**Hand-over after the visit: moveable bench arm**

The customer services laboratories and builds its own automated benches. It wants a plug-and-play six-axis robot arm with a gripper and a wrist depth camera, plus a dock for it in the bench. Technicians will carry arms to whichever bench has work. They plan 20 arms a year, each with a dock.

What they need:

- **Reach:** at least 550 mm from the shoulder to the tool flange, all round the dock.
- **Load:** 3 kg anywhere in that reach, sometimes held still for minutes while an instrument reads. Objects are up to 90 mm wide.
- **Carrying:** the arm folds up and weighs under 7 kg.
- **Changing benches:** one person, one hand tool, two minutes. No cables to plug in by hand, and no contact may make or break under current.
- **Bench:** tops are 25 mm thick and may be cut. The fixed dock may cover 100 x 190 mm on top, handles included. Below the top surface, 220 mm is free.
- **Supply at each bench:** 24 V DC, 40 A (960 W), and 60 A for 5 s. There is an RS-485 bus, a USB 3 port and a latching stop button.
- **Stop or power failure:** a loaded arm may sink, but must not fall.
- **Surroundings:** dry rooms at 15 to 30 °C. Cups do get knocked over, also beside an empty dock, and that must not reach the electrics.
- **Repair:** any joint drive can be changed with ordinary hand tools.

They have no fixed ideas about how it is made or who supplies the parts.

# The design

**What 3 kg does to each joint**

I start with the arm stretched level, because that sizes the pitch drives. I choose 264 mm from shoulder to elbow, 258 mm from elbow to wrist and 123 mm from wrist to flange. That makes 645 mm, comfortably over the 550 mm asked. With the fingers closed, the load sits 249 mm beyond the wrist axis, so 771 mm from the shoulder.

- Shoulder: 3 x 9.81 x 0.771 = 22.7 N m, and the arm's own weight adds about 15. Call it 38 N m.
- Elbow: 3 x 9.81 x 0.507 = 14.9 N m, plus about 6.5. Call it 21 N m.
- Wrist pitch: 3 x 9.81 x 0.249 = 7.3 N m, plus about 1.3. That is 8.6 N m.

Separate motors, reducers and encoders built into the links would be lighter, but after each swap a technician would have to line them up again. I use bought servo modules, each with motor, reducer, output bearing, encoders and driver in one case. Base and shoulder get the 200 W size, 44.7 N m continuous. Elbow and forearm roll get the 100 W size, 25.3 N m. Wrist pitch and tool roll get the 20 W size, 5.1 N m. The drivers' current limits allow 71.5, 40.5 and 10.2 N m for short times.

The wrist pitch is therefore over its continuous rating with a level hand. A 100 W module there would cure it. It also weighs 0.4 kg more, which costs the shoulder 0.4 x 9.81 x 0.522 = 2 N m of its 6.7 N m margin, and it widens the wrist fork from 108 to 140 mm. The small module falls short, so the 100 W one must replace it; the shoulder then holds 38 + 2 = 40 N m and the elbow 21 + 1 = 22 N m, before the wider fork is counted. Whether its weight still leaves the shoulder within its rating is to be checked, and so is the current. The wrist bracket, the yoke and the leads have to be worked out afresh round it. In the fold, the new module's side would lie 60 - 27 = 33 mm from the shoulder axis, where the shoulder module's corner reaches 36 mm, so the elbow must stay a few degrees open.

**Hanging the base in the bench**

The base module is 126 mm long. Standing on the bench, it would need a separate wide foot to hold the arm upright. Hung through the top, its own length becomes the foot. The plug round it is guided at a collar in the bench plane and at a foot about 140 mm lower, so 38 N m becomes 38 / 0.14 = 270 N at each. The shoulder axis ends up 74 mm above the bench.

The plug enters loosely. Collar and foot then find parallel guides 7 mm before the connector meets, and the foot seats in a 1:4 taper. A spring pin drops into the collar by itself and catches the arm. An M6 cone-point screw then takes out the play. At 0.8 N m it pushes with about 0.8 / (0.2 x 0.006) = 670 N, more than twice the tipping force, but only 1.3 times the 71.5 / 0.14 = 510 N at peak, so its loss by creep has to be measured. It slants up by 10° so that the driver clears the bench.

Four M6 bolts clamp the top between the dock's flange and an aluminium backing plate. Steel sleeves carry the bolt force, so the plastic flange can't creep under it.

**Forks, and links that fold**

With the elbow axis on the links' centrelines, the forearm would hit the upper arm long before it folded. I offset the axis 30 mm from each, and the folded links lie parallel with 60 mm between centrelines.

A link carried on one side only would put every sideways moment on the module's output bearing. Each pitch joint is a fork instead. The left cheek is screwed to the horn, and the right cheek runs on a hollow idler with a thin-section ball bearing. At the elbow, the base's peak torque becomes 71.5 / 0.1145 = 620 N at the idler. Each pitch drive's own lead enters through the idler's bore, close to the axis. Base, forearm roll and tool roll run on their modules' own bearings alone; whether the base's bearing stands 38 N m of tipping for good is to be tested.

**Printed links, metal joints**

Twenty sets a year don't justify moulds for fifteen different plastic pieces, so these are filament prints. The links and the plug touch modules that may reach 80 °C, which rules out PLA; I take ABS, and use it for the dock too. Its creep under load at 80 °C must be measured; polycarbonate is the way out. Only the camera bracket, away from the joint drives, is PETG. Bare cases that hot can burn a hand, so slotted guards must cover those within reach. That protection is missed so far: the upper arm swings past the shoulder module's corners with only 41 - 36 = 5 mm to spare, and the guards' shape has to be worked out to suit. What they cost in cooling is to be tested.

Each link is split along its middle so that it can close over horn and idler. Each half is printed lying on its cheek, so the layers run along the link and bending doesn't peel them apart. Under twist the halves would slide on each other. Steel dowels of 4 mm stop that: six in the upper arm, four in the forearm, one in the yoke.

Screw heads on ABS lose their clamp as it creeps. Every horn screw in a driven cheek therefore clamps a steel sleeve pressed into the plastic. At the shoulder, seven sleeves sit at 17 mm radius and four at 9 mm. Rated torque puts 44.7 x 17 / (7 x 17² + 4 x 9²) = 0.32 kN on an outer one, about 9 MPa in the plastic, and 14 at peak. Seat, ring and module screws still clamp bare ABS, and need sleeves too.

The two brackets that carry pitch modules are milled from 6061-T6. Tipping at peak torque pulls over 900 N on one M3 screw of the shoulder bracket, too much for a thin print. Spigots, rings, roll hub and gripper adapter are turned from the same alloy.

**Power, data and the stop**

One blind-mate connector carries 24 V, RS-485 and USB 3. A short contact makes after the power blades and breaks before them, and the dock switches the rail only while that contact is closed. The camera's 5 V comes from the host's USB port, and unswitched its contact would break under up to 0.7 A. A small switch on the dock board therefore closes that line, too, only while the short contact is closed. It opens within 3 ms, and the contact is 3 mm short, which gives 3 / 500 = 6 ms even if the arm is pulled out at 500 mm/s. The 24 V switch must prove as quick.

The drives take 2 x 9.3 + 2 x 5.5 + 4 = 33.6 A at rated torque and about 55 A at peak. A hub board in the plug fuses five leads separately. The harness leaves the plug and lies in a loop on the bench, which gives the base half a turn each way. Ties hold the loops at both ends.

The modules have no holding brakes. On a stop, a relay puts the drives' rail on a short limited to 14 A, and the motors brake as generators. Energy returned in normal running goes to a 4.7 ohm resistor on the backing plate.

A deck with a rubber seal round the connector closes the socket above the dock board, and spills leave by two drains in the wall.

The gripper is a bought two-finger unit that opens to 106 mm.

**Putting it together**

Sleeves, inserts and dowels go into the halves first. Module leads are plugged in before the idlers close over them. Then the order runs upward: base module into plug, bracket, shoulder module, upper-arm halves, elbow module, left forearm half, the finished wrist and hand, right forearm half. The hub board and cap close the plug last. To change a pitch or roll drive inside a link, the right half comes off with hex keys; for the shoulder drive, the forearm's right half has to come off before the upper arm's. The base and tool drives slide out of plug and yoke with whatever sits on their horns, once their side screws are out and, for the base, its lead is unplugged from the hub board.

**Check against the brief**

This is for the arm as modelled, with the small wrist module.

- Reach: met, 645 mm, base ±180°.
- 3 kg: shoulder and elbow have the torque to hold it for good, if their cases stay under 80 °C in a 30 °C room: to be tested. With its axis level, the wrist pitch does so only while the hand points within about 35° of straight up or down. With the hand level it manages 3 kg for a short time, and about 1.6 to 1.8 kg for minutes. Missed for long level holds.
- Object width: met, 106 mm.
- Mass: 5.45 kg estimated for the arm, under 7 kg even with 0.4 kg more at the wrist; to be weighed. Fold: met.
- Dock: met, 90 x 169 mm on top with the lock's ring, 193 mm deep.
- Supply: met at rated load, 33.6 of 40 A. Peaks take 55 of 60 A, more with the 100 W wrist module, and nothing ends them after 5 s yet: a limiter has to be worked out.
- Docking: met for tool and cables, with one 3 mm hex driver and no hand-plugged cables. Contacts free of current: missed so far. The dock switches its 24 V and 5 V off, but a link that swings while the arm is lifted out or lowered in drives current through the blades into the dock's short. The missing strap must prevent that. The two minutes are to be tested.
- Stop: I estimate sinking at 32° a second, 0.43 m/s at full reach. Shoulder and elbow alone need 9.3 x 38 / 44.7 + 5.5 x 21 / 25.3 = 12.5 of the 14 A, so the limit must be reworked with wrist and base, then tested. The gripper has no brake and may drop its load; it needs a grip that holds without power.
- Spills: missed so far. Water can reach the open contacts of an empty dock, the hub board by the plug's cable groove, and the sockets below by the unsealed flange. A lid, hood and gasket must be added, then tested with water.
- Drive change: hex keys undo the screws, but leads run through the right halves, and an idler ring may have to be jacked off its bearing. To be tested.

Weak spots: the printed links may let the flange sag about 20 mm under full load, so picking relies on the camera. A base stalled at peak torque may overstress the upper arm's truss, which must be inspected after such a collision. A cracked link could drop its load, so the base's current must be limited to what the truss is shown to bear, in driving and also on a stop, where 14 A would brake it with 44.7 x 14 / 9.3 = 67 N m. That slows its starts and stops. On a stop the limit must act in the base's own lead, because the shoulder needs its share of the 14 A to keep a load from falling. This protection is missed so far: what the truss bears has to be found by loading a printed arm, and the limiter worked out from that. Leaning right back, the upper arm clears the plug's cable tie by only about 1 mm, too little for a print, so its backward travel must end sooner. Out of its dock the arm is limp. A swinging link can crush fingers, so a strap must tie the folded links and the hand to the plug before the clamp is loosened, and stay on until the drives hold them in the next dock, all within the two minutes. Safe carrying is missed so far, because the strap has nothing to hold to: of a docked plug only the head and a thin cable tongue show, close above the flange. Eyes on the head, and a path that keeps the leaning links from swinging either way, have to be worked out. The horn joints must also prove their grip: at a friction of 0.15, 71.5 N m needs 3.1 kN from each shoulder screw, more than class 8.8 bears, so class 12.9 must be specified.

The model below still lacks the wrist module, guards, base limit and strap, and I won't release it without all four and the other changes named above.

design.py (build123d, millimetres) builds the pieces and their assembly, and ends with product, the parts list, where each made piece names the folder of its shop programs. Its other words: bodies: what moves as one, the first standing still; joins: how the copies of a body hold; joints: a tree, each at 0 in the pose drawn; after: joints that move first; holds_by: the pair that keeps a setting, or hand, or load; stops: copies that meet at the end of a range; loops: pins that close a linkage; couples: gears, screws, belts and cables; springs: their two ends; cables: drawn only; order: each copy with the way it comes from, and how far; show: about six seconds of the product at work; stands: false if it is held, hung or bolted down; mounted: what a wall, door or bench holds; comes_out: pulls right out; in_place: wound, tied or threaded where it sits; yearly: how many are made in a year; spec: the ratings, loads, sizes and flows of such a product; turn: leaves its place by turning; aside: pushed off its place meanwhile; drives: what moves each axis; tools: tool points with their payload; unit: two parts of one bought reducer or screw; tolerances: datums, sizes and fits that matter, by piece. Part 1 of 4:

FILE: design.py
"""Plug-and-play six-axis arm with printed links, its dock, gripper and wrist camera, folded to rest."""

import math
from functools import cache
from typing import NamedTuple

from build123d import *


# Axes. A link has X along it, Y toward the horns (the arm's left) and Z toward its back.
SHOULDER_HEIGHT = 74
UPPER_ARM, ELBOW_OFFSET = 264, 30
FOREARM, ROLL_OFFSET = 258, 30
TOOL_FACE = 123
LEAN, FOLD, WRIST_UP = 45, 180, 45
LEFT, RIGHT = 1, -1

# M3 fastenings
M3, M3_PITCH, CLEAR, HEAD_ROOM = 3, 0.5, 3.4, 6.2
INSERT_D, INSERT_LENGTH, INSERT_DEPTH = 4, 5, 6.5
CSK_D = 6.8
DOWEL_D, DOWEL_HOLE, DOWEL_TIGHT, DOWEL_SUNK, DOWEL_ANGLE = 3, 3.02, 2.98, 4, 22.5  # both holes are reamed
SLEEVE_D, SLEEVE_BORE, SLEEVE_SEAT = 5, 3.5, 4.97  # steel sleeves in reamed seats of the driven cheeks, so that the horn screws clamp metal on metal
LEAD = 0.5  # lead-in of bores and spigots
PILOT_PLAY, PRINT_PLAY = 0.05, 0.2  # on a metal diameter and a printed side
BEARING_GRIP, NYLON_GRIP = 0.01, 0.06  # interference at a bearing seat, and of a plug or bush


class Module(NamedTuple):
    """A servo module: Z is its axis, with the horn's face at 0."""
    side: float
    length: float
    corner: float
    row: float  # side holes lie in two rows, this far from the middle
    first: float  # and begin this far behind the horn's face
    horn_d: float
    pcd: float
    dowel_r: float
    rear_pcd: float
    recess_d: float  # the bay in the rear face that holds the sockets
    way: float  # bore of the idler spigot
    bore: float  # idler bearing
    outer: float
    noses: tuple  # the plugs on one lead: place and size
    leads: tuple


# Dynamixel-P modules PH54-200, PH54-100 and PH42-020, with sockets for Mini-Fit Jr 2-way power plugs and JST EH 4-way bus plugs
POWER_NOSE, BUS_NOSE, LATCH, BOOT = (5.4, 9.6), (3.8, 12), (3.4, 2.4), 2
LARGE = Module(54, 126, 3, 17, 18, 44, 34, 17, 38, 30, 21, 25, 32, ((-5.2, POWER_NOSE), (0, BUS_NOSE), (5.2, POWER_NOSE)), (0,))
MEDIUM = LARGE._replace(length=108)
SMALL = Module(42, 84, 2.5, 13, 16, 34, 26, 9, 31, 25, 17, 20, 27, ((-2.2, POWER_NOSE), (3, BUS_NOSE)), (-5.3, 5.3))
HOLE_PITCH, HOLE_DEPTH, HORN_TAPPED, INNER_PCD = 12, 6, 7, 18
HORN_PROUD, HORN_THICK, PILOT_D, PILOT_HIGH = 3, 10, 10, 2
RIM_WIDE, RIM_HIGH, CORNER_HOLE = 1.5, 1.5, 22.5
CASE_SLIT, CASE_GROOVE = (2.5, 1.5), 1
RECESS_DEEP, SOCKET_DEEP, NOSE_PROUD, PLUG_PROUD = 15, 10, 11, 4

# Hollow idlers on 6705 and 6704 bearings; Z points away from the module's rear face
IDLER_STACK, IDLER_FLANGE, IDLER_PILOT, IDLER_RING_FROM, IDLER_RIM = 10, 3.5, 1.5, 4, 4.5
IDLER_BEARING_AT, IDLER_BEARING_WIDE, IDLER_SHOULDER, IDLER_RING_WALL, LINER_WALL, LINER_LIP = 4.5, 4, 1.2, 6, 0.5, 1

# The base and the forearm roll run on their modules' own output bearings. A hub carries the wrist out of the forearm's sleeve
HUB_LENGTH, HUB_SUNK, HUB_D, HUB_POCKET_D, HUB_WEB = 18, 1.5, 43, 26, 4


class Bracket(NamedTuple):
    """A channel that carries a pitch module on a horn or roll hub: Z rises from its underside, Y runs along the channel."""
    module: Module
    length: float
    base: float
    wall_high: float
    bevel: float
    holes: tuple  # which of the module's side holes are used
    windows: tuple
    bore: float
    on_hub: bool


SHOULDER = Bracket(LARGE, 110, 11, 16, 4, (0, 2, 6, 8), (-33, 33), PILOT_D + PILOT_PLAY, False)
WRIST = Bracket(SMALL, 54, 15, 13, 2, (1, 2, 3, 4), (), 22, True)
BRACKET_WALL, BRACKET_PLAY, BRACKET_GRIP, BRACKET_CORNER, COUNTERBORE = 4, 0.1, 6, 2, 6
BRACKET_WINDOW, BRACKET_WINDOW_R = (50, 22), 5
BASE_HORN = SHOULDER_HEIGHT - LARGE.side / 2 - SHOULDER.base
ROLL_HORN = FOREARM - SMALL.side / 2 - WRIST.base - HUB_LENGTH
# An anchor on each bracket's right end reaches out under the cheek, and takes the pull of the cable loop
ANCHOR_REACH, ANCHOR_WIDE, ANCHOR_HIGH, ANCHOR_FOOT, ANCHOR_TIP, ANCHOR_SCREWS, ANCHOR_TAPPED, ANCHOR_DRILLED = 30, 10, 8, (28, 4), 3, 19, 8, 9.5


class Fork(NamedTuple):
    """The two cheeks that straddle a pitch module."""
    module: Module
    radius: float
    thick: float
    grip: float  # under the heads of the horn screws: the length of their sleeves
    ring_grip: float

    @property
    def inner(self):
        return (self.module.length + IDLER_STACK) / 2

    @property
    def outer(self):
        return self.inner + self.thick


SHOULDER_FORK = Fork(LARGE, 25, 12, 8, 5.5)
ELBOW_FORK = Fork(MEDIUM, 25, 11, 8, 5.5)
WRIST_FORK = Fork(SMALL, 21, 7, 5, 7)
CHEEK_EDGE, CHEEK_FLARE, NOTCH_WIDE, NOTCH_FROM = 1.5, 12, 10, 12
LOFT_STEP, BED_TURN = 12, 45

# Links: rows of (x, half width, front, back, corner radius)
UPPER_SKIN = [(-28, 81.5, -27, 27, 4), (0, 81.5, -27, 27, 4), (35, 81, -27, 29, 6), (55, 77, -26, 31, 8), (75, 68, -24, 33, 10), (100, 50, -23, 25, 11),
              (125, 38, -22, 22, 10), (160, 34, -22, 21, 9), (195, 38, -23, 19.5, 8), (230, 48.5, -27, 17, 6), (262, 52, -27, 15, 4), (284, 52, -27, 14, 4)]
UPPER_ROOM = [(28, 62, -20, 22, 9), (55, 60, -19.5, 24.5, 9), (75, 55, -17.5, 26.5, 9), (100, 42, -15.5, 18.5, 8), (125, 30.5, -14.5, 14.5, 7),
              (160, 27.5, -14.5, 13, 6), (195, 31.5, -17, 12.5, 5), (230, 43, -22, 11.5, 4), (262, 47, -22, 10, 3)]
UPPER_SCOOP = [(50, 40, -40, -25.5, 7), (90, 36, -40, -21.5, 9), (130, 26, -40, -20, 9), (170, 24, -40, -20, 9), (222, 30, -40, -27, 6)]
CROTCH_R, CROTCH_FROM, CROTCH_FILLET, FRONT_ARCH, BACK_ARCH = 41, 28, 4, 16, 26
BULKHEAD = (55, 58)  # keeps the fork's root square
SEAT_THICK, LIP_THICK, LIP_TOP, LIP_GRIP = 7, 6, -11, 3
SEAT_SCREWS = ((-1, 1), (-1, 2), (-1, 5), (-1, 6), (1, 2), (1, 5))  # row and hole of the elbow module
SEAT_WASHER_D, SEAT_WASHER_BORE, SEAT_WASHER_THICK = 9, 3.2, 0.8  # ISO 7093, sunk flush under the two screws of the front row
BACK_WINDOWS = [[(250, 3.5), (250, 43), (234, 38), (203, 3.5)], [(221, 32), (176, 25), (191, 6)], [(170, 23), (122, 27), (143, 5)], [(61, 35), (61, 55), (80, 40)],
                [(61, 17), (61, 28), (86, 34), (95, 27)]]
BACK_DIAMOND = [(147, 0), (172, 19), (187, 0), (172, -19)]
SIDE_WINDOWS = [[(138, -2), (158, -15), (172, -2), (158, 12)], [(183, -2), (196, -14), (230, -12), (226, 7), (196, 10)]]
FRONT_HOLES, WINDOW_R = ((140, 0, 9), (64, 38, 5), (64, -38, 5)), 2.5
UPPER_POSTS = ((75, -20, 29), (128, -18, 19), (157, -18, -3), (201, -21, 15.5))  # x, foot and top
UPPER_SCREWS = ((75, 0), (157, -8), (201, -8))
POST_PINS, WAIST_PINS = ((75, 24), (75, -15), (201, 11), (201, -16)), ((128, 14), (128, -13))
UPPER_PINS = POST_PINS + WAIST_PINS  # they tie the halves in shear, so that these twist as one tube
POST_PIN_LENGTH, WAIST_PIN_LENGTH, PIN_WALL = 20, 26, 2.5  # they carry the base's torque, and sit in bosses on the posts
POST_WIDE, POST_HALF, POST_GRIP, DIMPLE_R, LINK_PIN_D, LINK_PIN_HOLE, LINK_PIN_LENGTH, LINK_PIN_DEEP = 10, 10, 5, 4.5, 4, 3.97, 12, 7
LINK_PIN_SLIP, LINK_PIN_ZONE = 4.03, 0.06  # where a link has several dowels: their holes in the right half, and the position of the holes in both

FORE_SKIN = [(-28, 71.5, -27, 27, 4), (0, 71.5, -26, 27, 4), (18, 71.5, -22, 32, 4), (36, 70, -15, 41, 6), (50, 64, -9.5, 50, 8), (65, 53, -5, 61, 10),
             (80, 42, -3.5, 70, 10), (95, 35, -3, 70, 7), (115, 33, -3, 68, 5), (150, 33, -3, 66.5, 4), (218, 33, -3, 64, 4)]
FORE_ROOM = [(28, 55, -11, 29, 7), (50, 53, -4, 43.5, 8), (65, 45, 0, 55.5, 8), (80, 35.5, 1.5, 64.5, 8), (98, 27, 3, 63, 5)]
TOP_ARCH, BOTTOM_ARCH, SLEEVE_GRIP = 16, 40, 3
EAR, EAR_THICK = [(8, 20), (17, 51), (42, 42), (42, 20)], 6
SLEEVE_HOLES = (0, 2, 3, 4, 5, 6, 7)
SIDE_SLOT, SIDE_SLIT = (152.5, 109, 15), (70, 26, 17, 6.5, -45)
TOP_WINDOWS = [[(62, 4), (90, 4), (72, 26)], [(64, -3), (72, -28), (94, -21), (94, -3)], [(212, -12), (212, 22), (190, 22)], [(187, 16), (168, 5), (171, 24)],
               [(164, 12), (164, 24), (122, 24), (122, 12)]]
TOP_SLOTS = [(105, 7, 8), (125, 18, 12), (147, 9, 12), (182, 42, 12)]  # x, length and width, over the duct
BOTTOM_WINDOWS = [[(208, -23), (208, 23), (184, 0)], [(188, 12), (188, 24), (170, 22), (170, 4)], [(188, -12), (188, -24), (170, -22), (170, -4)],
                  [(162, -11), (162, 11), (112, 11), (112, -11)], [(102, -16), (102, 16), (82, 0)]]
HARNESS_WINDOW, HARNESS_WINDOW_FROM = (57, 40, 26, 13, 39), 32  # x, z, length, width and slant
DUCT_X, DUCT_Y, DUCT_WIDE, DUCT_HIGH = (90, 190), -16, 15, 7  # under the top skin; the leads are laid in before the half closes over the module
FORE_POSTS = [(SIDE_SLIT[0], -2, SIDE_SLIT[1] + POST_WIDE / 2), (HARNESS_WINDOW[0], HARNESS_WINDOW[1] - POST_WIDE / 2, 51)]
FORE_SCREWS, FORE_PINS = [SIDE_SLIT[:2], HARNESS_WINDOW[:2]], ((70, 6), (57, 48), (104, 63), (180, 61.5))

YOKE_SKIN = [(-24, 55.5, -23, 23, 3), (0, 55.5, -22, 22, 3), (22, 55, -23, 23, 3), (39, 52.5, -25, 25, 3), (60, 39, -25, 25, 3), (80, 26, -25, 25, 3), (93, 21, -25, 25, 3)]
YOKE_CROTCH, YOKE_HOLES, YOKE_GRIP, YOKE_PORT, YOKE_GAP = 29, (2, 3, 4, 5), 3, (92, 24), 14
YOKE_EYE = [(20, -6), (20, 6), (YOKE_CROTCH, 11), (YOKE_CROTCH, -11)]
YOKE_WINDOW = [(43, 23.5), (43, 44), (70, 23.5)]
YOKE_GUARD, YOKE_RAIL, YOKE_RAIL_END, YOKE_LEAD, YOKE_PINS = 2, 2.5, 82, 2, ((34, -18),)

# Leads, and the ties that anchor them: width and height inside each loop
SHOULDER_LEAD, ELBOW_LEAD, WRIST_LEAD, HAND_LEAD, USB_D, CORE_D = 5, 4.5, 3.5, 3.2, 4, 1.6
TIE_WIDE, TIE_THICK, TIE_HEAD, TIE_PLAY, PLUG_TIE_R = 2.5, 1, 4.5, 0.4, 4
PLUG_TIE, SHOULDER_TIE, UPPER_TIE, DUCT_TIE, WRIST_TIE, YOKE_TIE, HAND_TIE = (13, 11.5), (13, 12), (10.5, 19.5), (8, 7), (10, 7.2), (6.8, 14.5), (8, 6.2)

# Dock and plug: X and Y as in the room, Z from the table top
FLANGE_X, FLANGE_Y, FLANGE_HIGH, FLANGE_R, FLANGE_EDGE = 45, (-58, 72), 16, 4, 1.5
PLUG_X, PLUG_Y, PLUG_KEY, PLUG_BOTTOM, PLUG_WALL, PLUG_HOLES = 33, (-33, 46), (7, 11), -145, 5.8, (1, 4, 8)
HEAD_OVER, HEAD_GAP, HEAD_TOP = 4, 1, 30
# The plug goes in loose, until its collar and the land of its foot enter parallel guides, 7 mm before the connector meets.
# Then its foot seats in a 1:4 taper, and the clamp screw presses its collar into the socket's two front corners
FOOT_HIGH, FOOT_IN, FOOT_LAND, GUIDE_LONG, COLLAR_OVER, COLLAR_RAMP, PLUG_PLAY, MOUTH = 12, 3, 3, 13, 2, 14, 0.25, 1.5
PLUG_GRIP = PLUG_WALL - FOOT_IN
SOCKET_OVER, SOCKET_WALL, SOCKET_RAMP, SOCKET_FUNNEL, SOCKET_BOTTOM, FLOOR_THICK, FLOOR_WEB, FLOOR_SPIGOT, FLOOR_SCREW_IN = 7, 2.5, 12, 16, -189, 4, 2.4, 1.2, 4.5
SOCKET_X = PLUG_X + SOCKET_OVER
# A deck closes the well over the board's bay. What is spilt into the empty dock leaves by two drains in the front wall, where there is no socket
DECK_TOP, DECK_THICK, DECK_BEVEL, DECK_CURB, CURB_WIDE, CURB_PLAY, SEAL_THICK, SEAL_GRIP = -150, 2, 1.4, 2, 3, 0.3, 1.5, 0.3
DECK_BORE = -FOOT_IN * (FOOT_HIGH + HEAD_GAP) / FOOT_HIGH
DRAIN_SIZE, DRAIN_PITCH = (10, 3.5), 30
BAY_TOP, BAY_CORNER, BAY_VENT_Z, BAY_VENT_SIZE, FLOOR_DRAIN, FLOOR_DRAINS = -153, 10, -161, (11, 3), (24, 3), (-20, 6, 32)
# Panels are sunk into the socket round the foot's seat; a rib above each inlet takes a cable tie
PANEL_Z, PANEL_HIGH, PANEL_DEEP, PANEL_MARGIN, TIE_RIB = -136.5, 31, 3.5, 7, 5
FLANGE_POCKET, FLANGE_POCKET_Y = (52, 12, 12), -48
VENT_Z, VENT_SIZE, VENT_PITCH = -108, (24, 5), 9  # air goes in under the base module and up the harness channel
WAIST_WINDOW_Z, WAIST_WINDOW_WIDE = (-84, -20), (20, 34)  # over the base module's sides and front
TABLE_THICK, BACKING_THICK, BACKING_OVER, BACKING_WING, BACKING_TIP, BACKING_R = 25, 4, 2, 34, 54, 6
BACKING_SLOT, BACKING_SLOTS_AT = (54, 11, 3), [(0, -50), (0, 64)]  # between the bolts, where the plate bears nothing
BOLT_X, BOLT_Y, BOLT_CLEAR, BOLT_LENGTH, BOLT_WASHER, BOLT_ROOM, BOLT_SLEEVE_D, BOLT_GRIP = 36, (-49, 62), 6.6, 50, 1.6, 12.6, 9, 8
CHANNEL_X, CHANNEL_Z, EXIT_Z, EXIT_BEND, TONGUE_X, TONGUE_THICK, TONGUE_RIM = (-20, -4), -6, 21, 11, -45, 2.5, 4
BOARD_THICK, BOARD_HOLE, BOARD_PLAY, BOSS_D = 1.6, 3.2, 1, 8
HUB_BOARD_TOP, HUB_SCREW, LEDGE, CAP_THICK, CAP_BOSS = -135, 22, 10, 2, 3.5
DOCK_BOARD_TOP, DOCK_SCREWS = -180, [(-32, 1), (32, 1), (-23, 44), (23, 44), (27.5, -30.3)]
MATE_AT, MATE_SIZE, MATE_WALL, MATE_SHROUD, MATE_ENGAGED, MATE_BLADES, MATE_PITCH, MATE_SIGNALS = (0, 3), (46, 14), 2, 8, 6.5, 34, 2.54, (6, 2)
PLUG_SUNK, MATE_END_GAP, MATE_NOSE, MATE_LEAD, BLADE_HOLE = 7, 1, 7, 1, 4.5
DOCK_BOARD_OVER = SOCKET_OVER - SOCKET_WALL - BOARD_PLAY / 2
DOCK_BOARD_X, DOCK_BOARD_Y = PLUG_X + DOCK_BOARD_OVER, PLUG_Y[1] + DOCK_BOARD_OVER


class Inlet(NamedTuple):
    """A socket at the dock board's edge."""
    x: float
    y: float
    facing: float
    width: float
    depth: float
    height: float
    room: float  # round it, for its plug
    legs: tuple = ()  # distance from the mouth, distance from the middle, and hole


# The Micro-Fit sockets stand on tabs of the board, flush with the wall, so that their latching plugs stand 8 mm out of it
MICRO_FIT_PEG, LATCH_ROOM = ((4.6, 0, 3),), 3
INLETS = {"Power inlet": Inlet(DOCK_BOARD_X, -15.65, 0, 21, 27, 10.5, 1, ((24.65, 5.45, 3.8), (24.65, -5.45, 3.8))),
          "Bus socket": Inlet(SOCKET_X, 18, 0, 12.7, 9.9, 4.4, 1, MICRO_FIT_PEG),
          "USB socket": Inlet(0, DOCK_BOARD_Y, 90, 13.4, 6, 2.6, 3),
          "Stop socket": Inlet(-SOCKET_X, 31, 180, 9.7, 9.9, 4.4, 1, MICRO_FIT_PEG),
          "Brake socket": Inlet(-SOCKET_X, 14, 180, 9.7, 9.9, 7.4, 1, MICRO_FIT_PEG)}
FLUSH_INLETS = [inlet for inlet in INLETS.values() if abs(inlet.x) == SOCKET_X]
HEADER_SIZE, HEADER_HIGH, HEADER_PLUG = (13.2, 10), 10, (8.2, 9.8)
BRANCHES = {"base": (0, -16), "shoulder": (-9, 34), "elbow": (9, 34), "roll": (9, 20.5), "wrist": (-9, 20.5)}
SUPPLY_AMPS, BRAKE_OHMS = 40, 4.7
CAMERA_SWITCH_AT, CAMERA_SWITCH_SIZE = (0, 36), (2.9, 2.8, 1.2)  # beside the USB socket, in the camera's 5 V line
BRANCH_AMPS = {"base": (9.3, 15), "shoulder": (9.3, 15), "elbow": (5.5, 10), "roll": (5.5, 10), "wrist": (4, 7)}  # at rated torque, and the fuse
USB_HEADER_SIZE, USB_HEADER_HIGH, USB_HEADER_AT, USB_PLUG = (5, 14), 6, (-3, 12.5), (3.6, 12.6)
RESISTOR_AT, RESISTOR_SIZE, RESISTOR_FOOT, RESISTOR_HOLES, RESISTOR_LUGS, LUG_SLEEVE_D = (-64, 14), (14.4, 50, 14.8), (29, 11, 2.5), (21.4, 39.7), 76, 4
THERMOSTAT_X, THERMOSTAT_SIZE, THERMOSTAT_TAB, THERMOSTAT_LEADS, CUT_OUT_C = 13, (10, 9, 4.5), (3.5, 1.3), (5, 20), 70  # TO-220 case, beside the resistor

# Clamp and lock in the dock's far side; the Z of each runs outward from the plug's collar
# The clamp screw lies sunk in the flange, and slants up so that a straight 3 mm hex driver and the hand on it clear the table; it is tightened to 0.8 N m.
# Its cone bears on the lower flank of its seat, and so draws the plug down as well
CLAMP_X, CLAMP_Z, CLAMP_TILT, CLAMP_D, CLAMP_PITCH, CLAMP_LENGTH, CLAMP_TIP, CLAMP_KEY, CLAMP_TURNS = 10, 6.5, 10, 6, 1, 25, 1.5, (3, 3.5), 4
SEAT_D, SEAT_LENGTH, SEAT_BORE, SEAT_MOUTH, SEAT_RISE, SEAT_SUNK, NUT_SIZE, NUT_THICK, NUT_CORNER = 12, 5, 4, 8, 1, 1, (20, 12), 5, 1
# The spring pin is the catch behind the clamp. Its knob is a ring that lies flat; pulled with a finger and stood upright, it leaves the pin resting on its cross pin
LOCK_X, LOCK_Z, LOCK_D, LOCK_BITE, LOCK_TRAVEL, LOCK_GUIDE, LOCK_HOLE = -16, 8, 6, 4, 5, 6, 8
COLLAR_D, COLLAR_THICK, CHAMBER_D, STEM_D = 9.5, 2, 10.5, 4
SPRING_D, SPRING_WIRE, SPRING_COILS, SPRING_FREE = 9, 0.7, 7, 25
COVER_SIZE, COVER_THICK, COVER_SCREWS, REST_DEEP, CROSS_PIN, CROSS_HOLE = (28, 14), 6, 19, 0.5, (2, 10), 1.98
KNOB_HUB, KNOB_HUB_LONG, KNOB_BORE, KNOB_DEEP, KNOB_PIN_AT, KNOB_GAP = CROSS_PIN[1], 10, 4.1, 8, 4, 0.5
RING_D, RING_BORE, RING_THICK, RING_EDGE = 26, 19, 4, 0.8
LOCK_FACE = FLANGE_Y[1] - PLUG_Y[1] - COLLAR_OVER
SPRING_SEAT = LOCK_GUIDE + COLLAR_THICK
KNOB_FACE = LOCK_FACE + COVER_THICK + KNOB_GAP
STEM_END = KNOB_FACE + KNOB_DEEP - LEAD
CROSS_AT = LOCK_FACE + COVER_THICK + CROSS_PIN[0] / 2 + PRINT_PLAY - LOCK_TRAVEL
CLAMP_POINT = (CLAMP_TIP - SEAT_MOUTH) / 2 + SEAT_RISE - SEAT_SUNK

# RH-P12-RN gripper: X from the end of its spigot
ADAPTER_D, ADAPTER_LENGTH, ADAPTER_FLOOR, SPIGOT_D, RADIAL_AT = 42, 14, 5, 34, 9.5
PALM_FROM, PALM_TO, PALM_HALF, PALM_HIGH, PALM_SLOT = ADAPTER_LENGTH - ADAPTER_FLOOR, 53, 32, 20, 23
CRANK_AT, ROCKER_AT, LINK_LENGTH, LINK_OPEN, LINK_TRAVEL, PIN_D = (44, 8), (32, 24), 57, 60, 63.5, 4
FINGER_HALF, CLEVIS_HALF, FINGER_LENGTH, FINGER_FACE, PAD_THICK, PAD_FROM, RUN_PLAY = 13, 7, 33, -2.4, 2, 8, 0.1
GRIP_SOCKET_X, GRIP_PLUG = 16, (4.4, 12.8)

# RealSense D435 and its bracket, placed from the gripper
CAMERA_SIZE, CAMERA_BACK, CAMERA_Z, CAMERA_HOLES = (25, 90, 25), 25, 33.5, 45
CAMERA_PLATE, CAMERA_FOOT, CAMERA_PLATE_WIDE, CAMERA_FOOT_WIDE, CAMERA_FOOT_HOLES = 3, 15, 80, 44, (15, 24)
CAMERA_FOOT_THICK = 5
SADDLE_AT, SADDLE_THICK, SADDLE_LONG = (-33, 38), 2, 9  # for the tie that holds both leads to the hand
LENSES = ((-32, 8), (-17, 9), (4, 7), (18, 8), (33, 8))
USB_C = (8.4, 2.6, 6)

TABLE_TOP = FLOOR_THICK - SOCKET_BOTTOM
DOCK_AT = Pos(0, 0, TABLE_TOP)
ARM_AT = DOCK_AT * Pos(0, 0, SHOULDER_HEIGHT) * Rot(0, 0, 180)
UPPER_AT = ARM_AT * Rot(0, -90 - LEAN, 0)
SEAT_IN_UPPER = Pos(UPPER_ARM, 0, -ELBOW_OFFSET) * Rot(0, 135, 0)
FORE_AT = UPPER_AT * Pos(UPPER_ARM, 0, -ELBOW_OFFSET) * Rot(0, FOLD, 0)
WRIST_AT = FORE_AT * Pos(FOREARM, 0, ROLL_OFFSET)
YOKE_AT = WRIST_AT * Rot(0, -WRIST_UP, 0)
GRIP_AT = YOKE_AT * Pos(TOOL_FACE + ADAPTER_FLOOR, 0, 0)
LOCK_IN_DOCK = Pos(LOCK_X, PLUG_Y[1] + COLLAR_OVER, LOCK_Z) * Rot(-90, 0, 0)
CLAMP_IN_DOCK = Pos(CLAMP_X, PLUG_Y[1] + COLLAR_OVER, CLAMP_Z) * Rot(CLAMP_TILT - 90, 0, 0)
SEAT_IN_DOCK = CLAMP_IN_DOCK * Pos(0, -SEAT_RISE, -SEAT_SUNK)
CROSS_PINS_AT = (CROSS_AT, KNOB_FACE + KNOB_PIN_AT)
CROSS_IN_LOCK = [Pos(0, CROSS_PIN[1] / 2, z) * Rot(90, 0, 0) for z in CROSS_PINS_AT]
RESISTOR_IN_PLATE = Pos(RESISTOR_AT) * Rot(180, 0, 0)
THERMOSTAT_IN_PLATE = RESISTOR_IN_PLATE * Pos(THERMOSTAT_X, 0, 0)
BASE_IN_DOCK = Pos(0, 0, BASE_HORN) * Rot(0, 0, 180)
ROLL_IN_FORE = Pos(ROLL_HORN, 0, ROLL_OFFSET) * Rot(0, 90, 0)
TOOL_IN_YOKE = Pos(TOOL_FACE, 0, 0) * Rot(0, 90, 0)
# A tie's X runs along its cables, and Z from the inside of its loop out over them
CHANNEL_Y = (LARGE.side / 2 + PRINT_PLAY, PLUG_Y[1] - PLUG_WALL)
TIE_IN_DOCK = Pos(TONGUE_X + TIE_HEAD / 2 + 2, sum(CHANNEL_Y) / 2, EXIT_Z - TONGUE_THICK)
TIE_IN_ANCHOR = Pos(0, ANCHOR_TIP - ANCHOR_REACH, ANCHOR_HIGH / 2) * Rot(0, -90, 0) * Rot(90, 0, 0)
TIE_IN_UPPER = Pos(114, -32, 3) * Rot(0, 0, 23) * Rot(0, 20, 0) * Rot(90, 0, 0)
TIE_IN_FORE = Pos(156, DUCT_Y, ROLL_OFFSET + MEDIUM.side / 2 + 2.5)
TIE_IN_YOKE = Pos(60.9, -34.4, 15) * Rot(0, 0, 36)
TIE_IN_GRIP = Pos(CAMERA_BACK - CAMERA_PLATE - TIE_THICK - TIE_PLAY, *SADDLE_AT) * Rot(0, 0, -90) * Rot(90, 0, 0)

UP = (Align.CENTER, Align.CENTER, Align.MIN)
DOWN = (Align.CENTER, Align.CENTER, Align.MAX)


# Patterns. A seat is the face under a screw's head, with Z toward the driver.

def seat(at, way):
    return Location(Plane(at, z_dir=way))


def circle_of(diameter, count, start=0):
    return [(diameter / 2 * math.cos(a), diameter / 2 * math.sin(a)) for a in (math.radians(start + k * 360 / count) for k in range(count))]


def dowel_at(module):
    return circle_of(2 * module.dowel_r, 1, DOWEL_ANGLE)[0]


def horn_holes(module, inner=True):
    return circle_of(module.pcd, 8) + (circle_of(INNER_PCD, 4, 45) if inner and module is not SMALL else [])


def side_depths(module):
    return list(range(module.first, module.length - HOLE_DEPTH + 1, HOLE_PITCH))


def side_seats(module, face, holes, grip=0, rows=(-1, 1)):
    """Seats over the side holes of a module, on the face that looks toward the angle given."""
    return [Rot(0, 0, face) * seat((module.side / 2 + grip, row * module.row, -side_depths(module)[k]), (1, 0, 0)) for row in rows for k in holes]


def corner_holes():
    return [(x * CORNER_HOLE, y * CORNER_HOLE) for x in (-1, 1) for y in (-1, 1)]


def rear_holes(module):
    return circle_of(module.rear_pcd, 4, 45)


def socket_places(module):
    return [rear_of(module) * Pos(x, 0, -RECESS_DEEP) for x in module.leads]


def rear_of(module):
    return Pos(0, 0, -module.length) * Rot(180, 0, 0)


def horn_in(fork):
    return Pos(0, fork.inner, 0) * Rot(-90, 0, 0)


def idler_in(fork):
    return horn_in(fork) * rear_of(fork.module)


def ring_holes(module):
    return circle_of(module.outer + IDLER_RING_WALL, 6, 30)


def ring_dowel(module):
    return circle_of(module.outer + IDLER_RING_WALL, 1)[0]


def horn_seats(fork):
    notched = lambda x, y: fork is SHOULDER_FORK and x < -NOTCH_FROM and abs(y) < NOTCH_WIDE / 2
    return [horn_in(fork) * Pos(x, y, fork.grip) for x, y in horn_holes(fork.module) if not notched(x, y)]


def ring_seats(fork):
    return [idler_in(fork) * Pos(x, y, IDLER_STACK + fork.ring_grip) for x, y in ring_holes(fork.module)]


def lip_seats():
    return [SEAT_IN_UPPER * horn_in(ELBOW_FORK) * s for s in side_seats(MEDIUM, 180, range(8), LIP_GRIP, rows=(-1,))]


def elbow_seats():
    return [SEAT_IN_UPPER * horn_in(ELBOW_FORK) * side_seats(MEDIUM, 90, [k], SEAT_THICK, rows=(-row,))[0] for row, k in SEAT_SCREWS]


def washer_seats():
    return [s for s, (row, _) in zip(elbow_seats(), SEAT_SCREWS) if row == 1]


def post_seats(places, out=POST_GRIP):
    return [seat((x, -out, z), (0, -1, 0)) for x, z in places]


def pin_seats(places, side):
    """Mouths of the dowel holes in the split face of one half."""
    return [seat((x, 0, z), (0, -side, 0)) for x, z in places]


def pin_bore(places, side):
    """Dowels are pressed into the left half. A single one is pressed into the right half too; several are a close slip fit there, so that all go in at once."""
    return LINK_PIN_SLIP if side == RIGHT and len(places) > 1 else LINK_PIN_HOLE


def pin_depth(place):
    if place in UPPER_PINS:
        return (WAIST_PIN_LENGTH if place in WAIST_PINS else POST_PIN_LENGTH) / 2 + LEAD
    return LINK_PIN_DEEP


def sleeve_seats(side):
    return [ROLL_IN_FORE * s for s in side_seats(MEDIUM, 90 * side, SLEEVE_HOLES, SLEEVE_GRIP)]


def yoke_seats(face):
    return [TOOL_IN_YOKE * s for s in side_seats(SMALL, face, YOKE_HOLES, YOKE_GRIP)]


def plug_seats(face):
    return [BASE_IN_DOCK * s for s in side_seats(LARGE, face, PLUG_HOLES, PLUG_GRIP + PRINT_PLAY)]


def bracket_half(bracket):
    return (bracket.module.side + BRACKET_PLAY) / 2 + BRACKET_WALL


def bracket_seats(bracket, side):
    module = bracket.module
    height, horn = bracket.base + module.side / 2 - module.row, (module.length + IDLER_STACK) / 2
    return [seat((side * bracket_half(bracket), horn - side_depths(module)[k], height), (side, 0, 0)) for k in bracket.holes]


def bracket_screws(bracket):
    return horn_holes(LARGE, not bracket.on_hub)


def anchor_in(bracket):
    return Pos(0, -bracket.length / 2, 0)


def anchor_seats(out):
    return [seat((k * ANCHOR_SCREWS / 2, -out, ANCHOR_HIGH / 2), (0, -1, 0)) for k in (-1, 1)]


def resistor_seats(out):
    return [Pos(k * RESISTOR_HOLES[0] / 2, k * RESISTOR_HOLES[1] / 2, out) for k in (-1, 1)]


def plate_holes():
    return [RESISTOR_IN_PLATE * s for s in resistor_seats(0)] + [THERMOSTAT_IN_PLATE]


def inlet_at(inlet, z):
    return Pos(inlet.x, inlet.y, z) * Rot(0, 0, inlet.facing)


def radial_seats(out):
    return [Rot(0, 0, a) * seat((out, 0, RADIAL_AT), (1, 0, 0)) for a in (45, 135, 225, 315)]


def camera_seats(out):
    return [seat((CAMERA_BACK - out, k * CAMERA_HOLES / 2, CAMERA_Z), (-1, 0, 0)) for k in (-1, 1)]


def foot_seats(out):
    return [Pos(CAMERA_FOOT_HOLES[0], k * CAMERA_FOOT_HOLES[1] / 2, PALM_HIGH + out) for k in (-1, 1)]


def cover_seats(out):
    return [LOCK_IN_DOCK * Pos(k * COVER_SCREWS / 2, 0, LOCK_FACE + out) for k in (-1, 1)]


def below(points, z):
    return [seat((x, y, z), (0, 0, -1)) for x, y in points]


BOLTS = [(k * BOLT_X, y) for k in (-1, 1) for y in BOLT_Y]
FLOOR_SCREWS = [(k * (SOCKET_X - FLOOR_SCREW_IN), y + j * (SOCKET_OVER - FLOOR_SCREW_IN)) for k in (-1, 1) for j, y in zip((-1, 1), PLUG_Y)]
HUB_SCREWS = [(k * HUB_SCREW, j * HUB_SCREW) for k in (-1, 1) for j in (-1, 1)]


# Features that several pieces share

def block(x, y, z, mode=Mode.ADD):
    with Locations((min(x), min(y), min(z))):
        Box(abs(x[1] - x[0]), abs(y[1] - y[0]), abs(z[1] - z[0]), align=Align.MIN, mode=mode)


def bores(seats, diameter, depth):
    with Locations(*seats):
        Cylinder(diameter / 2, depth, align=DOWN, mode=Mode.SUBTRACT)


def screw_holes(seats, grip, head_room, head_d=HEAD_ROOM):
    bores(seats, CLEAR, grip + 1)
    with Locations(*seats):
        Cylinder(head_d / 2, head_room, align=UP, mode=Mode.SUBTRACT)


def countersunk_holes(seats, depth):
    bores(seats, CLEAR, depth)
    with Locations(*seats):
        Cone(CLEAR / 2, CSK_D / 2, (CSK_D - CLEAR) / 2, align=DOWN, mode=Mode.SUBTRACT)


def outlines(plane, shapes, radius=0):
    """Polygons on a plane, with rounded corners."""
    with BuildSketch(plane) as sketch:
        for corners in shapes:
            turn = sum(a[0] * b[1] - a[1] * b[0] for a, b in zip(corners, [*corners[1:], corners[0]]))
            Polygon(*(corners if turn > 0 else corners[::-1]), align=None)
        if radius:
            fillet(sketch.vertices(), radius)
    return sketch.sketch


def mirrored(shapes):
    return [[(x, k * y) for x, y in corners] for corners in shapes for k in (1, -1)]


def octagon(x, y, corners):
    """A rectangle from -x to x and y[0] to y[1], its corners cut by corners[0] and corners[1]."""
    right = [(x - corners[0], y[0]), (x, y[0] + corners[0]), (x, y[1] - corners[1]), (x - corners[1], y[1])]
    return right + [(-u, v) for u, v in right[::-1]]


def square_of(module, over=0):
    half = module.side / 2 + over
    return octagon(half, (-half, half), (module.corner, module.corner))


def plug_outline(over=0):
    return octagon(PLUG_X + over, (PLUG_Y[0] - over, PLUG_Y[1] + over), [c + over * (2 - math.sqrt(2)) for c in PLUG_KEY])


def plug_room(play=0):
    return plug_outline(-PLUG_WALL - play)


def socket_bore(over=0):
    """The collar has play on every side but at the two front corners, which form a vee."""
    out = COLLAR_OVER + PLUG_PLAY + over
    corners = [c + out * (2 - math.sqrt(2)) for c in PLUG_KEY]
    return octagon(PLUG_X + out, (PLUG_Y[0] - out, PLUG_Y[1] + out), (corners[0] + PLUG_PLAY * math.sqrt(2), corners[1]))


def socket_room(corner, play=0):
    """Inside the socket's thin wall."""
    out = SOCKET_OVER - SOCKET_WALL - play
    return octagon(PLUG_X + out, (PLUG_Y[0] - out, PLUG_Y[1] + out), (corner - play * (2 - math.sqrt(2)),) * 2)


def vents(z=VENT_Z, size=VENT_SIZE):
    with BuildSketch(Plane.YZ) as slots:
        with Locations((0, z)):
            with GridLocations(VENT_PITCH, 0, 3, 1):
                SlotOverall(*size, rotation=90)
    extrude(slots.sketch, 2 * PLUG_X, both=True, mode=Mode.SUBTRACT)


def pointed(width, low, high):
    """An upright window whose ends print without support."""
    half = width / 2
    return [(0, low), (half, low + half), (half, high - half), (0, high), (-half, high - half), (-half, low + half)]


def prism(corners, low, high, mode=Mode.ADD):
    extrude(outlines(Plane.XY.offset(low), [corners]), high - low, mode=mode)


def taper(corners, z, other, other_z, mode=Mode.ADD):
    loft([outlines(Plane.XY.offset(z), [corners]), outlines(Plane.XY.offset(other_z), [other])], ruled=True, mode=mode)


def turned(profile, mode=Mode.ADD):
    """A body of revolution about Z, from (radius, z) corners."""
    revolve(outlines(Plane.XZ, [profile]), Axis.Z, mode=mode)


def eased(rows):
    """Rows at even steps, on curves that pass through the given ones without overshooting."""
    rates = [[(v - u) / (b[0] - a[0]) for u, v in zip(a, b)] for a, b in zip(rows, rows[1:])]
    slopes = [rates[0], *([2 * p * q / (p + q) if p * q > 0 else 0 for p, q in zip(a, b)] for a, b in zip(rates, rates[1:])), rates[-1]]
    count = round((rows[-1][0] - rows[0][0]) / LOFT_STEP)
    for i in range(count + 1):
        x = rows[0][0] + i * (rows[-1][0] - rows[0][0]) / count
        k = max(j for j in range(len(rows) - 1) if rows[j][0] <= x)
        h = rows[k + 1][0] - rows[k][0]
        t = (x - rows[k][0]) / h
        yield [(1 + 2 * t) * (1 - t) ** 2 * a + t * (1 - t) ** 2 * h * p + t * t * (3 - 2 * t) * b + t * t * (t - 1) * h * q
               for a, b, p, q in zip(rows[k], rows[k + 1], slopes[k], slopes[k + 1])]


def flowing(rows):
    """A smooth body along X through rounded sections."""
    with BuildPart() as body:
        for x, half, front, back, radius in eased(rows):
            with BuildSketch(Plane.YZ.offset(x)):
                with Locations((0, (front + back) / 2)):
                    RectangleRounded(2 * half, back - front, radius)
        loft()
    return body.part


def cheek_blank(fork):
    """The round ends and flat outer faces of a fork; it opens out toward the link."""
    flare, reach = math.radians(CHEEK_FLARE), 2 * UPPER_ARM
    start = (-fork.radius * math.sin(flare), fork.radius * math.cos(flare))
    waist = (start[0] + fork.radius * math.cos(flare), start[1] + fork.radius * math.sin(flare))
    with BuildPart() as blank:
        with BuildSketch(Plane.XZ):
            with BuildLine():
                ThreePointArc(start, (-fork.radius, 0), (start[0], -start[1]))
                Polyline(start, waist, (waist[0] + reach, reach), (waist[0] + reach, -reach), (waist[0], -waist[1]), (start[0], -start[1]))
            make_face()
        extrude(amount=fork.outer, both=True)
        fillet(blank.edges().filter_by(Axis.Y, reverse=True), CHEEK_EDGE)
    return blank.part


def arch(fork, depth, low, high):
    """Opens the fork between its cheeks; the skin's edge runs into them without a corner."""
    with BuildSketch(Plane.XY.offset(low)) as sketch:
        with Locations((CROTCH_FROM, 0)):
            Ellipse(depth, fork.inner)
            Rectangle(UPPER_ARM, 2 * fork.inner, align=(Align.MAX, Align.CENTER))
    extrude(sketch.sketch, high - low, mode=Mode.SUBTRACT)


def posts(rows):
    for x, foot, top in rows:
        block((x - POST_WIDE / 2, x + POST_WIDE / 2), (-POST_HALF, POST_HALF), (foot, top))


def cheek_features(fork, side):
    """The left cheek takes the horn's pilot, dowel and sleeved screws; the right one has a spigot and a dowel for the idler ring, and passes the harness."""
    module = fork.module
    if side == LEFT:
        screw_holes(horn_seats(fork), fork.grip, fork.thick)
        bores(horn_seats(fork), SLEEVE_SEAT, fork.grip + 1)
        with Locations(*horn_seats(fork)):  # a cone leads each sleeve in, and keeps the plastic clear of the screw's head
            Cone(SLEEVE_SEAT / 2, HEAD_ROOM / 2, (HEAD_ROOM - SLEEVE_SEAT) / 2, align=DOWN, mode=Mode.SUBTRACT)
        depth, radius = fork.thick + 1 if module is SMALL else PILOT_HIGH + LEAD, PILOT_D / 2 + PRINT_PLAY
        with Locations(horn_in(fork)):
            Cylinder(radius, depth, align=UP, mode=Mode.SUBTRACT)
            Cone(radius + LEAD, radius, LEAD, align=UP, mode=Mode.SUBTRACT)
            with Locations(dowel_at(module)):
                Cylinder(DOWEL_HOLE / 2, DOWEL_SUNK + 1, align=UP, mode=Mode.SUBTRACT)
    else:
        radius, port = module.outer / 2 - IDLER_SHOULDER - PRINT_PLAY, module.bore / 2 - 1
        with Locations(idler_in(fork) * Pos(0, 0, IDLER_STACK)):
            Cone(radius - LEAD, radius, IDLER_SHOULDER, align=DOWN)
            with Locations(ring_dowel(module)):
                Cylinder((DOWEL_D + PRINT_PLAY) / 2, DOWEL_SUNK + LEAD, align=UP, mode=Mode.SUBTRACT)
        screw_holes(ring_seats(fork), fork.ring_grip, fork.thick)
        with Locations(idler_in(fork) * Pos(0, 0, IDLER_STACK + fork.thick)):
            Cylinder(port, 2 * (fork.thick + IDLER_SHOULDER + LEAD), mode=Mode.SUBTRACT)
            Cone(port, port + CHEEK_EDGE, CHEEK_EDGE, align=DOWN, mode=Mode.SUBTRACT)


def post_features(places, side):
    """A screw from the right half draws each post onto an insert in the left."""
    if side == LEFT:
        bores(post_seats(places, 0), INSERT_D, INSERT_DEPTH)
    else:
        screw_holes(post_seats(places), POST_GRIP, SHOULDER_FORK.outer)


def pin_holes(places, side):
    bore = pin_bore(places, side)
    for place, mouth in zip(places, pin_seats(places, side)):
        bores([mouth], bore, pin_depth(place))
    with Locations(*pin_seats(places, side)):
        Cone(bore / 2, bore / 2 + LEAD, LEAD, align=DOWN, mode=Mode.SUBTRACT)


def tie_slots(place, size):
    """Two slots for the legs of a cable tie."""
    with Locations(place * Pos(0, 0, size[1] / 2)):
        with GridLocations(0, size[0] + TIE_THICK + TIE_PLAY, 1, 2):
            Box(TIE_WIDE + 2 * TIE_PLAY, TIE_THICK + TIE_PLAY, size[1] + 2 * TIE_THICK, mode=Mode.SUBTRACT)


def keep_half(side):
    split(bisect_by=Plane.XZ, keep=Keep.BOTTOM if side == LEFT else Keep.TOP)


# Printed links

def seat_block(x, z):
    with BuildPart() as body:
        with Locations(SEAT_IN_UPPER):
            block(x, (-UPPER_ARM, UPPER_ARM), z)
    return body.part


@cache
def upper_arm_shell():
    half, far = MEDIUM.side / 2, 3 * MEDIUM.side
    with BuildPart() as room:
        add(flowing(UPPER_ROOM))
        add(seat_block((-far, far), (-half - SEAT_THICK, far)), mode=Mode.SUBTRACT)
        block(BULKHEAD, (-far, far), (-far, far), Mode.SUBTRACT)
    with BuildPart() as sweep:
        Cylinder(CROTCH_R, 2 * SHOULDER_FORK.inner, rotation=(90, 0, 0))
        fillet(sweep.edges().filter_by(GeomType.CIRCLE), CROTCH_FILLET)
    with BuildPart() as shell:
        add(flowing(UPPER_SKIN))
        add(cheek_blank(SHOULDER_FORK), mode=Mode.INTERSECT)
        add(flowing(UPPER_SCOOP), mode=Mode.SUBTRACT)
        add(room.part, mode=Mode.SUBTRACT)
        # The fork swings round the shoulder module
        arch(SHOULDER_FORK, FRONT_ARCH, -far, 0)
        arch(SHOULDER_FORK, BACK_ARCH, 0, far)
        add(sweep.part, mode=Mode.SUBTRACT)
        # Seat and lip for the elbow module, at 45 degrees to the link
        add([seat_block((-half, far), (-half, far)), seat_block((-far, 0), (LIP_TOP, far)), seat_block((-far, -half - LIP_THICK), (-half - 2 * SEAT_THICK, far))], mode=Mode.SUBTRACT)
        # Two windows in each side, bosses for the dowels, and the truss in the back
        extrude(outlines(Plane.XZ, SIDE_WINDOWS, 2 * WINDOW_R), far, both=True, mode=Mode.SUBTRACT)
        for x, z in UPPER_PINS:
            with Locations((x, 0, z)):
                Box(POST_WIDE, 2 * (pin_depth((x, z)) + PIN_WALL), LINK_PIN_D + 2 * PIN_WALL)
        extrude(outlines(Plane.XY.offset(LIP_THICK + 2), [*mirrored(BACK_WINDOWS), BACK_DIAMOND], WINDOW_R), far, mode=Mode.SUBTRACT)
        for x, y, diameter in FRONT_HOLES:
            bores([Pos(x, y, 0)], diameter, far)
        posts(UPPER_POSTS)
        screw_holes(lip_seats(), LIP_GRIP - 1, LIP_THICK)
        screw_holes(elbow_seats(), SEAT_THICK, MEDIUM.side)
        with Locations(*washer_seats()):
            Cylinder(SEAT_WASHER_D / 2 + PRINT_PLAY, 2 * SEAT_WASHER_THICK, mode=Mode.SUBTRACT)
    return shell.part


def upper_arm_half(side):
    with BuildPart() as half:  # split along its middle, so that the fork can close over the horn's pilot and the idler
        add(upper_arm_shell())
        keep_half(side)
        cheek_features(SHOULDER_FORK, side)
        post_features(UPPER_SCREWS, side)
        pin_holes(UPPER_PINS, side)
        # Both cheeks are notched; the harness slips through the right one's notch into its port
        with BuildSketch(Plane.XZ):
            with Locations((-SHOULDER_FORK.radius, 0)):
                SlotOverall(2 * (SHOULDER_FORK.radius - (NOTCH_FROM if side == LEFT else 0)), NOTCH_WIDE)
        extrude(amount=2 * SHOULDER_FORK.outer, both=True, mode=Mode.SUBTRACT)
        if side == RIGHT:
            tie_slots(TIE_IN_UPPER, UPPER_TIE)
            x, z = UPPER_SCREWS[0]
            with Locations((x, -next(row[1] for row in UPPER_SKIN if row[0] == x), z)):  # breaks the slanted rim of the screw's hole
                Sphere(DIMPLE_R, mode=Mode.SUBTRACT)
    with BuildPart() as lying:  # along the diagonal of the printer's bed
        add(half.part, rotation=(0, BED_TURN, 0))
    return lying.part


def make_upper_arm_left():
    return upper_arm_half(LEFT)


def make_upper_arm_right():
    return upper_arm_half(RIGHT)

@cache
def forearm_shell():
    far, half = 3 * MEDIUM.side, MEDIUM.side / 2
    with BuildPart() as shell:
        add(flowing(FORE_SKIN))
        add(cheek_blank(ELBOW_FORK), mode=Mode.INTERSECT)
        add(flowing(FORE_ROOM), mode=Mode.SUBTRACT)
        # The fork swings round the elbow module and folds over the upper arm
        arch(ELBOW_FORK, TOP_ARCH, ROLL_OFFSET / 2, far)
        arch(ELBOW_FORK, BOTTOM_ARCH, -far, ROLL_OFFSET / 2)
        # The halves clamp the roll module's 54 mm case between their sides
        sleeve = octagon(half, (ROLL_OFFSET - half - PRINT_PLAY, ROLL_OFFSET + half + PRINT_PLAY), (MEDIUM.corner - 1,) * 2)
        extrude(outlines(Plane.YZ.offset(ROLL_HORN - MEDIUM.length), [sleeve]), far, mode=Mode.SUBTRACT)
        block(DUCT_X, (DUCT_Y - DUCT_WIDE / 2, DUCT_Y + DUCT_WIDE / 2), (ROLL_OFFSET + 15, ROLL_OFFSET + half + PRINT_PLAY + DUCT_HIGH), Mode.SUBTRACT)
        with BuildSketch(Plane.XZ):
            with Locations((SIDE_SLOT[0], ROLL_OFFSET)):
                SlotOverall(*SIDE_SLOT[1:])
            with Locations(SIDE_SLIT[:2]):
                SlotOverall(*SIDE_SLIT[2:])
        extrude(amount=far, both=True, mode=Mode.SUBTRACT)
        with BuildSketch(Plane.XY.offset(ROLL_OFFSET + 10)):
            for x, length, width in TOP_SLOTS:
                with Locations((x, DUCT_Y)):
                    RectangleRounded(length, width, WINDOW_R)
        extrude(amount=far, mode=Mode.SUBTRACT)
        extrude(outlines(Plane.XY.offset(ROLL_OFFSET + 10), TOP_WINDOWS, WINDOW_R), far, mode=Mode.SUBTRACT)
        extrude(outlines(Plane.XY.offset(ROLL_OFFSET - 20), BOTTOM_WINDOWS, WINDOW_R), -far, mode=Mode.SUBTRACT)
        posts(FORE_POSTS)
    return shell.part


def forearm_half(side):
    with BuildPart() as half:  # split along its middle, so that it can close over the elbow and the roll module
        add(forearm_shell())
        keep_half(side)
        if side == RIGHT:
            extrude(outlines(Plane.XZ.offset(ELBOW_FORK.inner), [EAR], WINDOW_R), EAR_THICK)
        cheek_features(ELBOW_FORK, side)
        post_features(FORE_SCREWS, side)
        pin_holes(FORE_PINS, side)
        screw_holes(sleeve_seats(side), SLEEVE_GRIP, 2 * SLEEVE_GRIP)
        if side == RIGHT:
            with BuildSketch(Plane.XZ.offset(HARNESS_WINDOW_FROM)):
                with Locations(HARNESS_WINDOW[:2]):
                    SlotOverall(*HARNESS_WINDOW[2:])
            extrude(amount=ELBOW_FORK.outer, mode=Mode.SUBTRACT)
            tie_slots(TIE_IN_FORE, DUCT_TIE)
    return half.part


def make_forearm_left():
    return forearm_half(LEFT)


def make_forearm_right():
    return forearm_half(RIGHT)


def yoke_half(side):
    far, half, rear = 3 * SMALL.side, SMALL.side / 2 + PRINT_PLAY / 2, TOOL_FACE - SMALL.length
    with BuildPart() as yoke:
        add(flowing(YOKE_SKIN))
        add(cheek_blank(WRIST_FORK), mode=Mode.INTERSECT)
        block((-far, YOKE_CROTCH), (-WRIST_FORK.inner, WRIST_FORK.inner), (-far, far), Mode.SUBTRACT)
        # Two gussets hold the tool module's 42 mm case above and below, against the cross wall; rails guide its corners in
        block((rear, far), (-far, far), (YOKE_RAIL - half, half - YOKE_RAIL), Mode.SUBTRACT)
        guide = [(rear, half), (YOKE_RAIL_END - 2 * YOKE_LEAD, half), (YOKE_RAIL_END, half + YOKE_LEAD), (YOKE_RAIL_END, far), (far, far)]
        prism(guide + [(x, -y) for x, y in guide[::-1]], -half, half, Mode.SUBTRACT)
        tip = YOKE_SKIN[-1][0]
        mouth = [(tip - 2 * YOKE_LEAD, half - YOKE_LEAD / 2), (tip + YOKE_LEAD, half + YOKE_LEAD)]
        extrude(outlines(Plane.XZ, [mouth + [(x, -z) for x, z in mouth[::-1]]]), far, both=True, mode=Mode.SUBTRACT)
        # The tool module's leads lie in a pocket of the cross wall, whose floor keeps them off the wrist module's corners
        with BuildSketch(Plane.YZ.offset(rear)):
            RectangleRounded(*YOKE_PORT, 2 * WINDOW_R)
        extrude(amount=YOKE_CROTCH + YOKE_GUARD - rear, mode=Mode.SUBTRACT)
        block((0, rear), (-YOKE_GAP / 2, YOKE_GAP / 2), (YOKE_PORT[1] / 2, far), Mode.SUBTRACT)
        extrude(outlines(Plane.XZ.offset(-side * WRIST_FORK.inner), [YOKE_EYE], WINDOW_R + 1), -side * far, mode=Mode.SUBTRACT)
        extrude(outlines(Plane.XY, mirrored([YOKE_WINDOW]), WINDOW_R), far, both=True, mode=Mode.SUBTRACT)
        screw_holes(yoke_seats(0) + yoke_seats(180), YOKE_GRIP, YOKE_GRIP)
        keep_half(side)
        cheek_features(WRIST_FORK, side)
        pin_holes(YOKE_PINS, side)
    return yoke.part


def make_yoke_left():
    return yoke_half(LEFT)


def make_yoke_right():
    return yoke_half(RIGHT)


def make_camera_bracket():
    top, foot, wide = CAMERA_Z + CAMERA_SIZE[2] / 2, CAMERA_FOOT_WIDE / 2, CAMERA_PLATE_WIDE / 2
    with BuildPart() as bracket:
        plate = [(-foot, PALM_HIGH), (foot, PALM_HIGH), (wide, CAMERA_Z - 4), (wide, top), (-wide, top), (-wide, CAMERA_Z - 4)]
        extrude(outlines(Plane.YZ.offset(CAMERA_BACK), [plate]), -CAMERA_PLATE)
        fillet(bracket.edges().filter_by(Axis.X).filter_by_position(Axis.Z, CAMERA_Z - 5, top), 5)
        block((CAMERA_BACK - CAMERA_FOOT, CAMERA_BACK), (-foot, foot), (PALM_HIGH, PALM_HIGH + CAMERA_FOOT_THICK))
        rib = [(CAMERA_BACK - CAMERA_FOOT, PALM_HIGH + 1), (CAMERA_BACK - 1, PALM_HIGH + 1), (CAMERA_BACK - 1, CAMERA_Z + 4)]
        extrude(outlines(Plane.XZ, [rib]), CAMERA_PLATE, both=True)
        with Locations(TIE_IN_GRIP * Pos(0, 0, -TIE_THICK - TIE_PLAY)):
            Box(SADDLE_LONG, HAND_TIE[0], TIE_THICK + TIE_PLAY + SADDLE_THICK, align=UP)
            Box(TIE_WIDE + 2 * TIE_PLAY, HAND_TIE[0], TIE_THICK + TIE_PLAY, align=UP, mode=Mode.SUBTRACT)
        bores(camera_seats(CAMERA_PLATE), CLEAR, CAMERA_PLATE)  # the camera's two M3 holes, 45 apart
        bores(foot_seats(CAMERA_FOOT_THICK), CLEAR, CAMERA_FOOT_THICK)
    return bracket.part


def make_harness_anchor():
    with BuildPart() as anchor:
        block((-ANCHOR_FOOT[0] / 2, ANCHOR_FOOT[0] / 2), (-ANCHOR_FOOT[1], 0), (0, ANCHOR_HIGH))
        block((-ANCHOR_WIDE / 2, ANCHOR_WIDE / 2), (-ANCHOR_REACH, 0), (0, ANCHOR_HIGH))
        fillet(anchor.edges().filter_by(Axis.Z).filter_by_position(Axis.X, -ANCHOR_WIDE, ANCHOR_WIDE).filter_by_position(Axis.Y, -ANCHOR_REACH, -1), 1.5)
        with Locations(TIE_IN_ANCHOR):
            Box(TIE_WIDE + 2 * TIE_PLAY, ANCHOR_FOOT[0], TIE_THICK + TIE_PLAY, align=DOWN, mode=Mode.SUBTRACT)
        bores(anchor_seats(ANCHOR_FOOT[1]), CLEAR, ANCHOR_FOOT[1])
    return anchor.part


# Dock, plug, clamp and lock

def socket_panels():
    """Sunk panels with slanted edges in the socket's four faces, and a slotted rib in them over each inlet."""
    middle, half = sum(PLUG_Y) / 2, (PLUG_Y[1] - PLUG_Y[0]) / 2 + SOCKET_OVER
    with BuildPart() as panels:
        for facing, out, wide in ((0, SOCKET_X, half), (90, half, SOCKET_X), (180, SOCKET_X, half), (270, half, SOCKET_X)):
            for deep in (0, PANEL_DEEP):
                with BuildSketch(Plane(Pos(0, middle, PANEL_Z) * Rot(0, 0, facing) * Plane.YZ.offset(out - deep).location)):
                    Rectangle(2 * (wide - PANEL_MARGIN - deep), PANEL_HIGH - 2 * deep)
            loft(ruled=True)
        for inlet in INLETS.values():
            face = 0 if inlet in FLUSH_INLETS else SOCKET_OVER - DOCK_BOARD_OVER
            with Locations(inlet_at(inlet, PANEL_Z) * Pos(face, 0, 0)):
                block((-PANEL_DEEP, 0), (-TIE_RIB / 2, TIE_RIB / 2), (-PANEL_HIGH, PANEL_HIGH), Mode.SUBTRACT)
                block((-PANEL_DEEP, TIE_THICK + TIE_PLAY - PANEL_DEEP), (-TIE_RIB / 2, TIE_RIB / 2), (-TIE_WIDE / 2 - TIE_PLAY, TIE_WIDE / 2 + TIE_PLAY))
    return panels.part
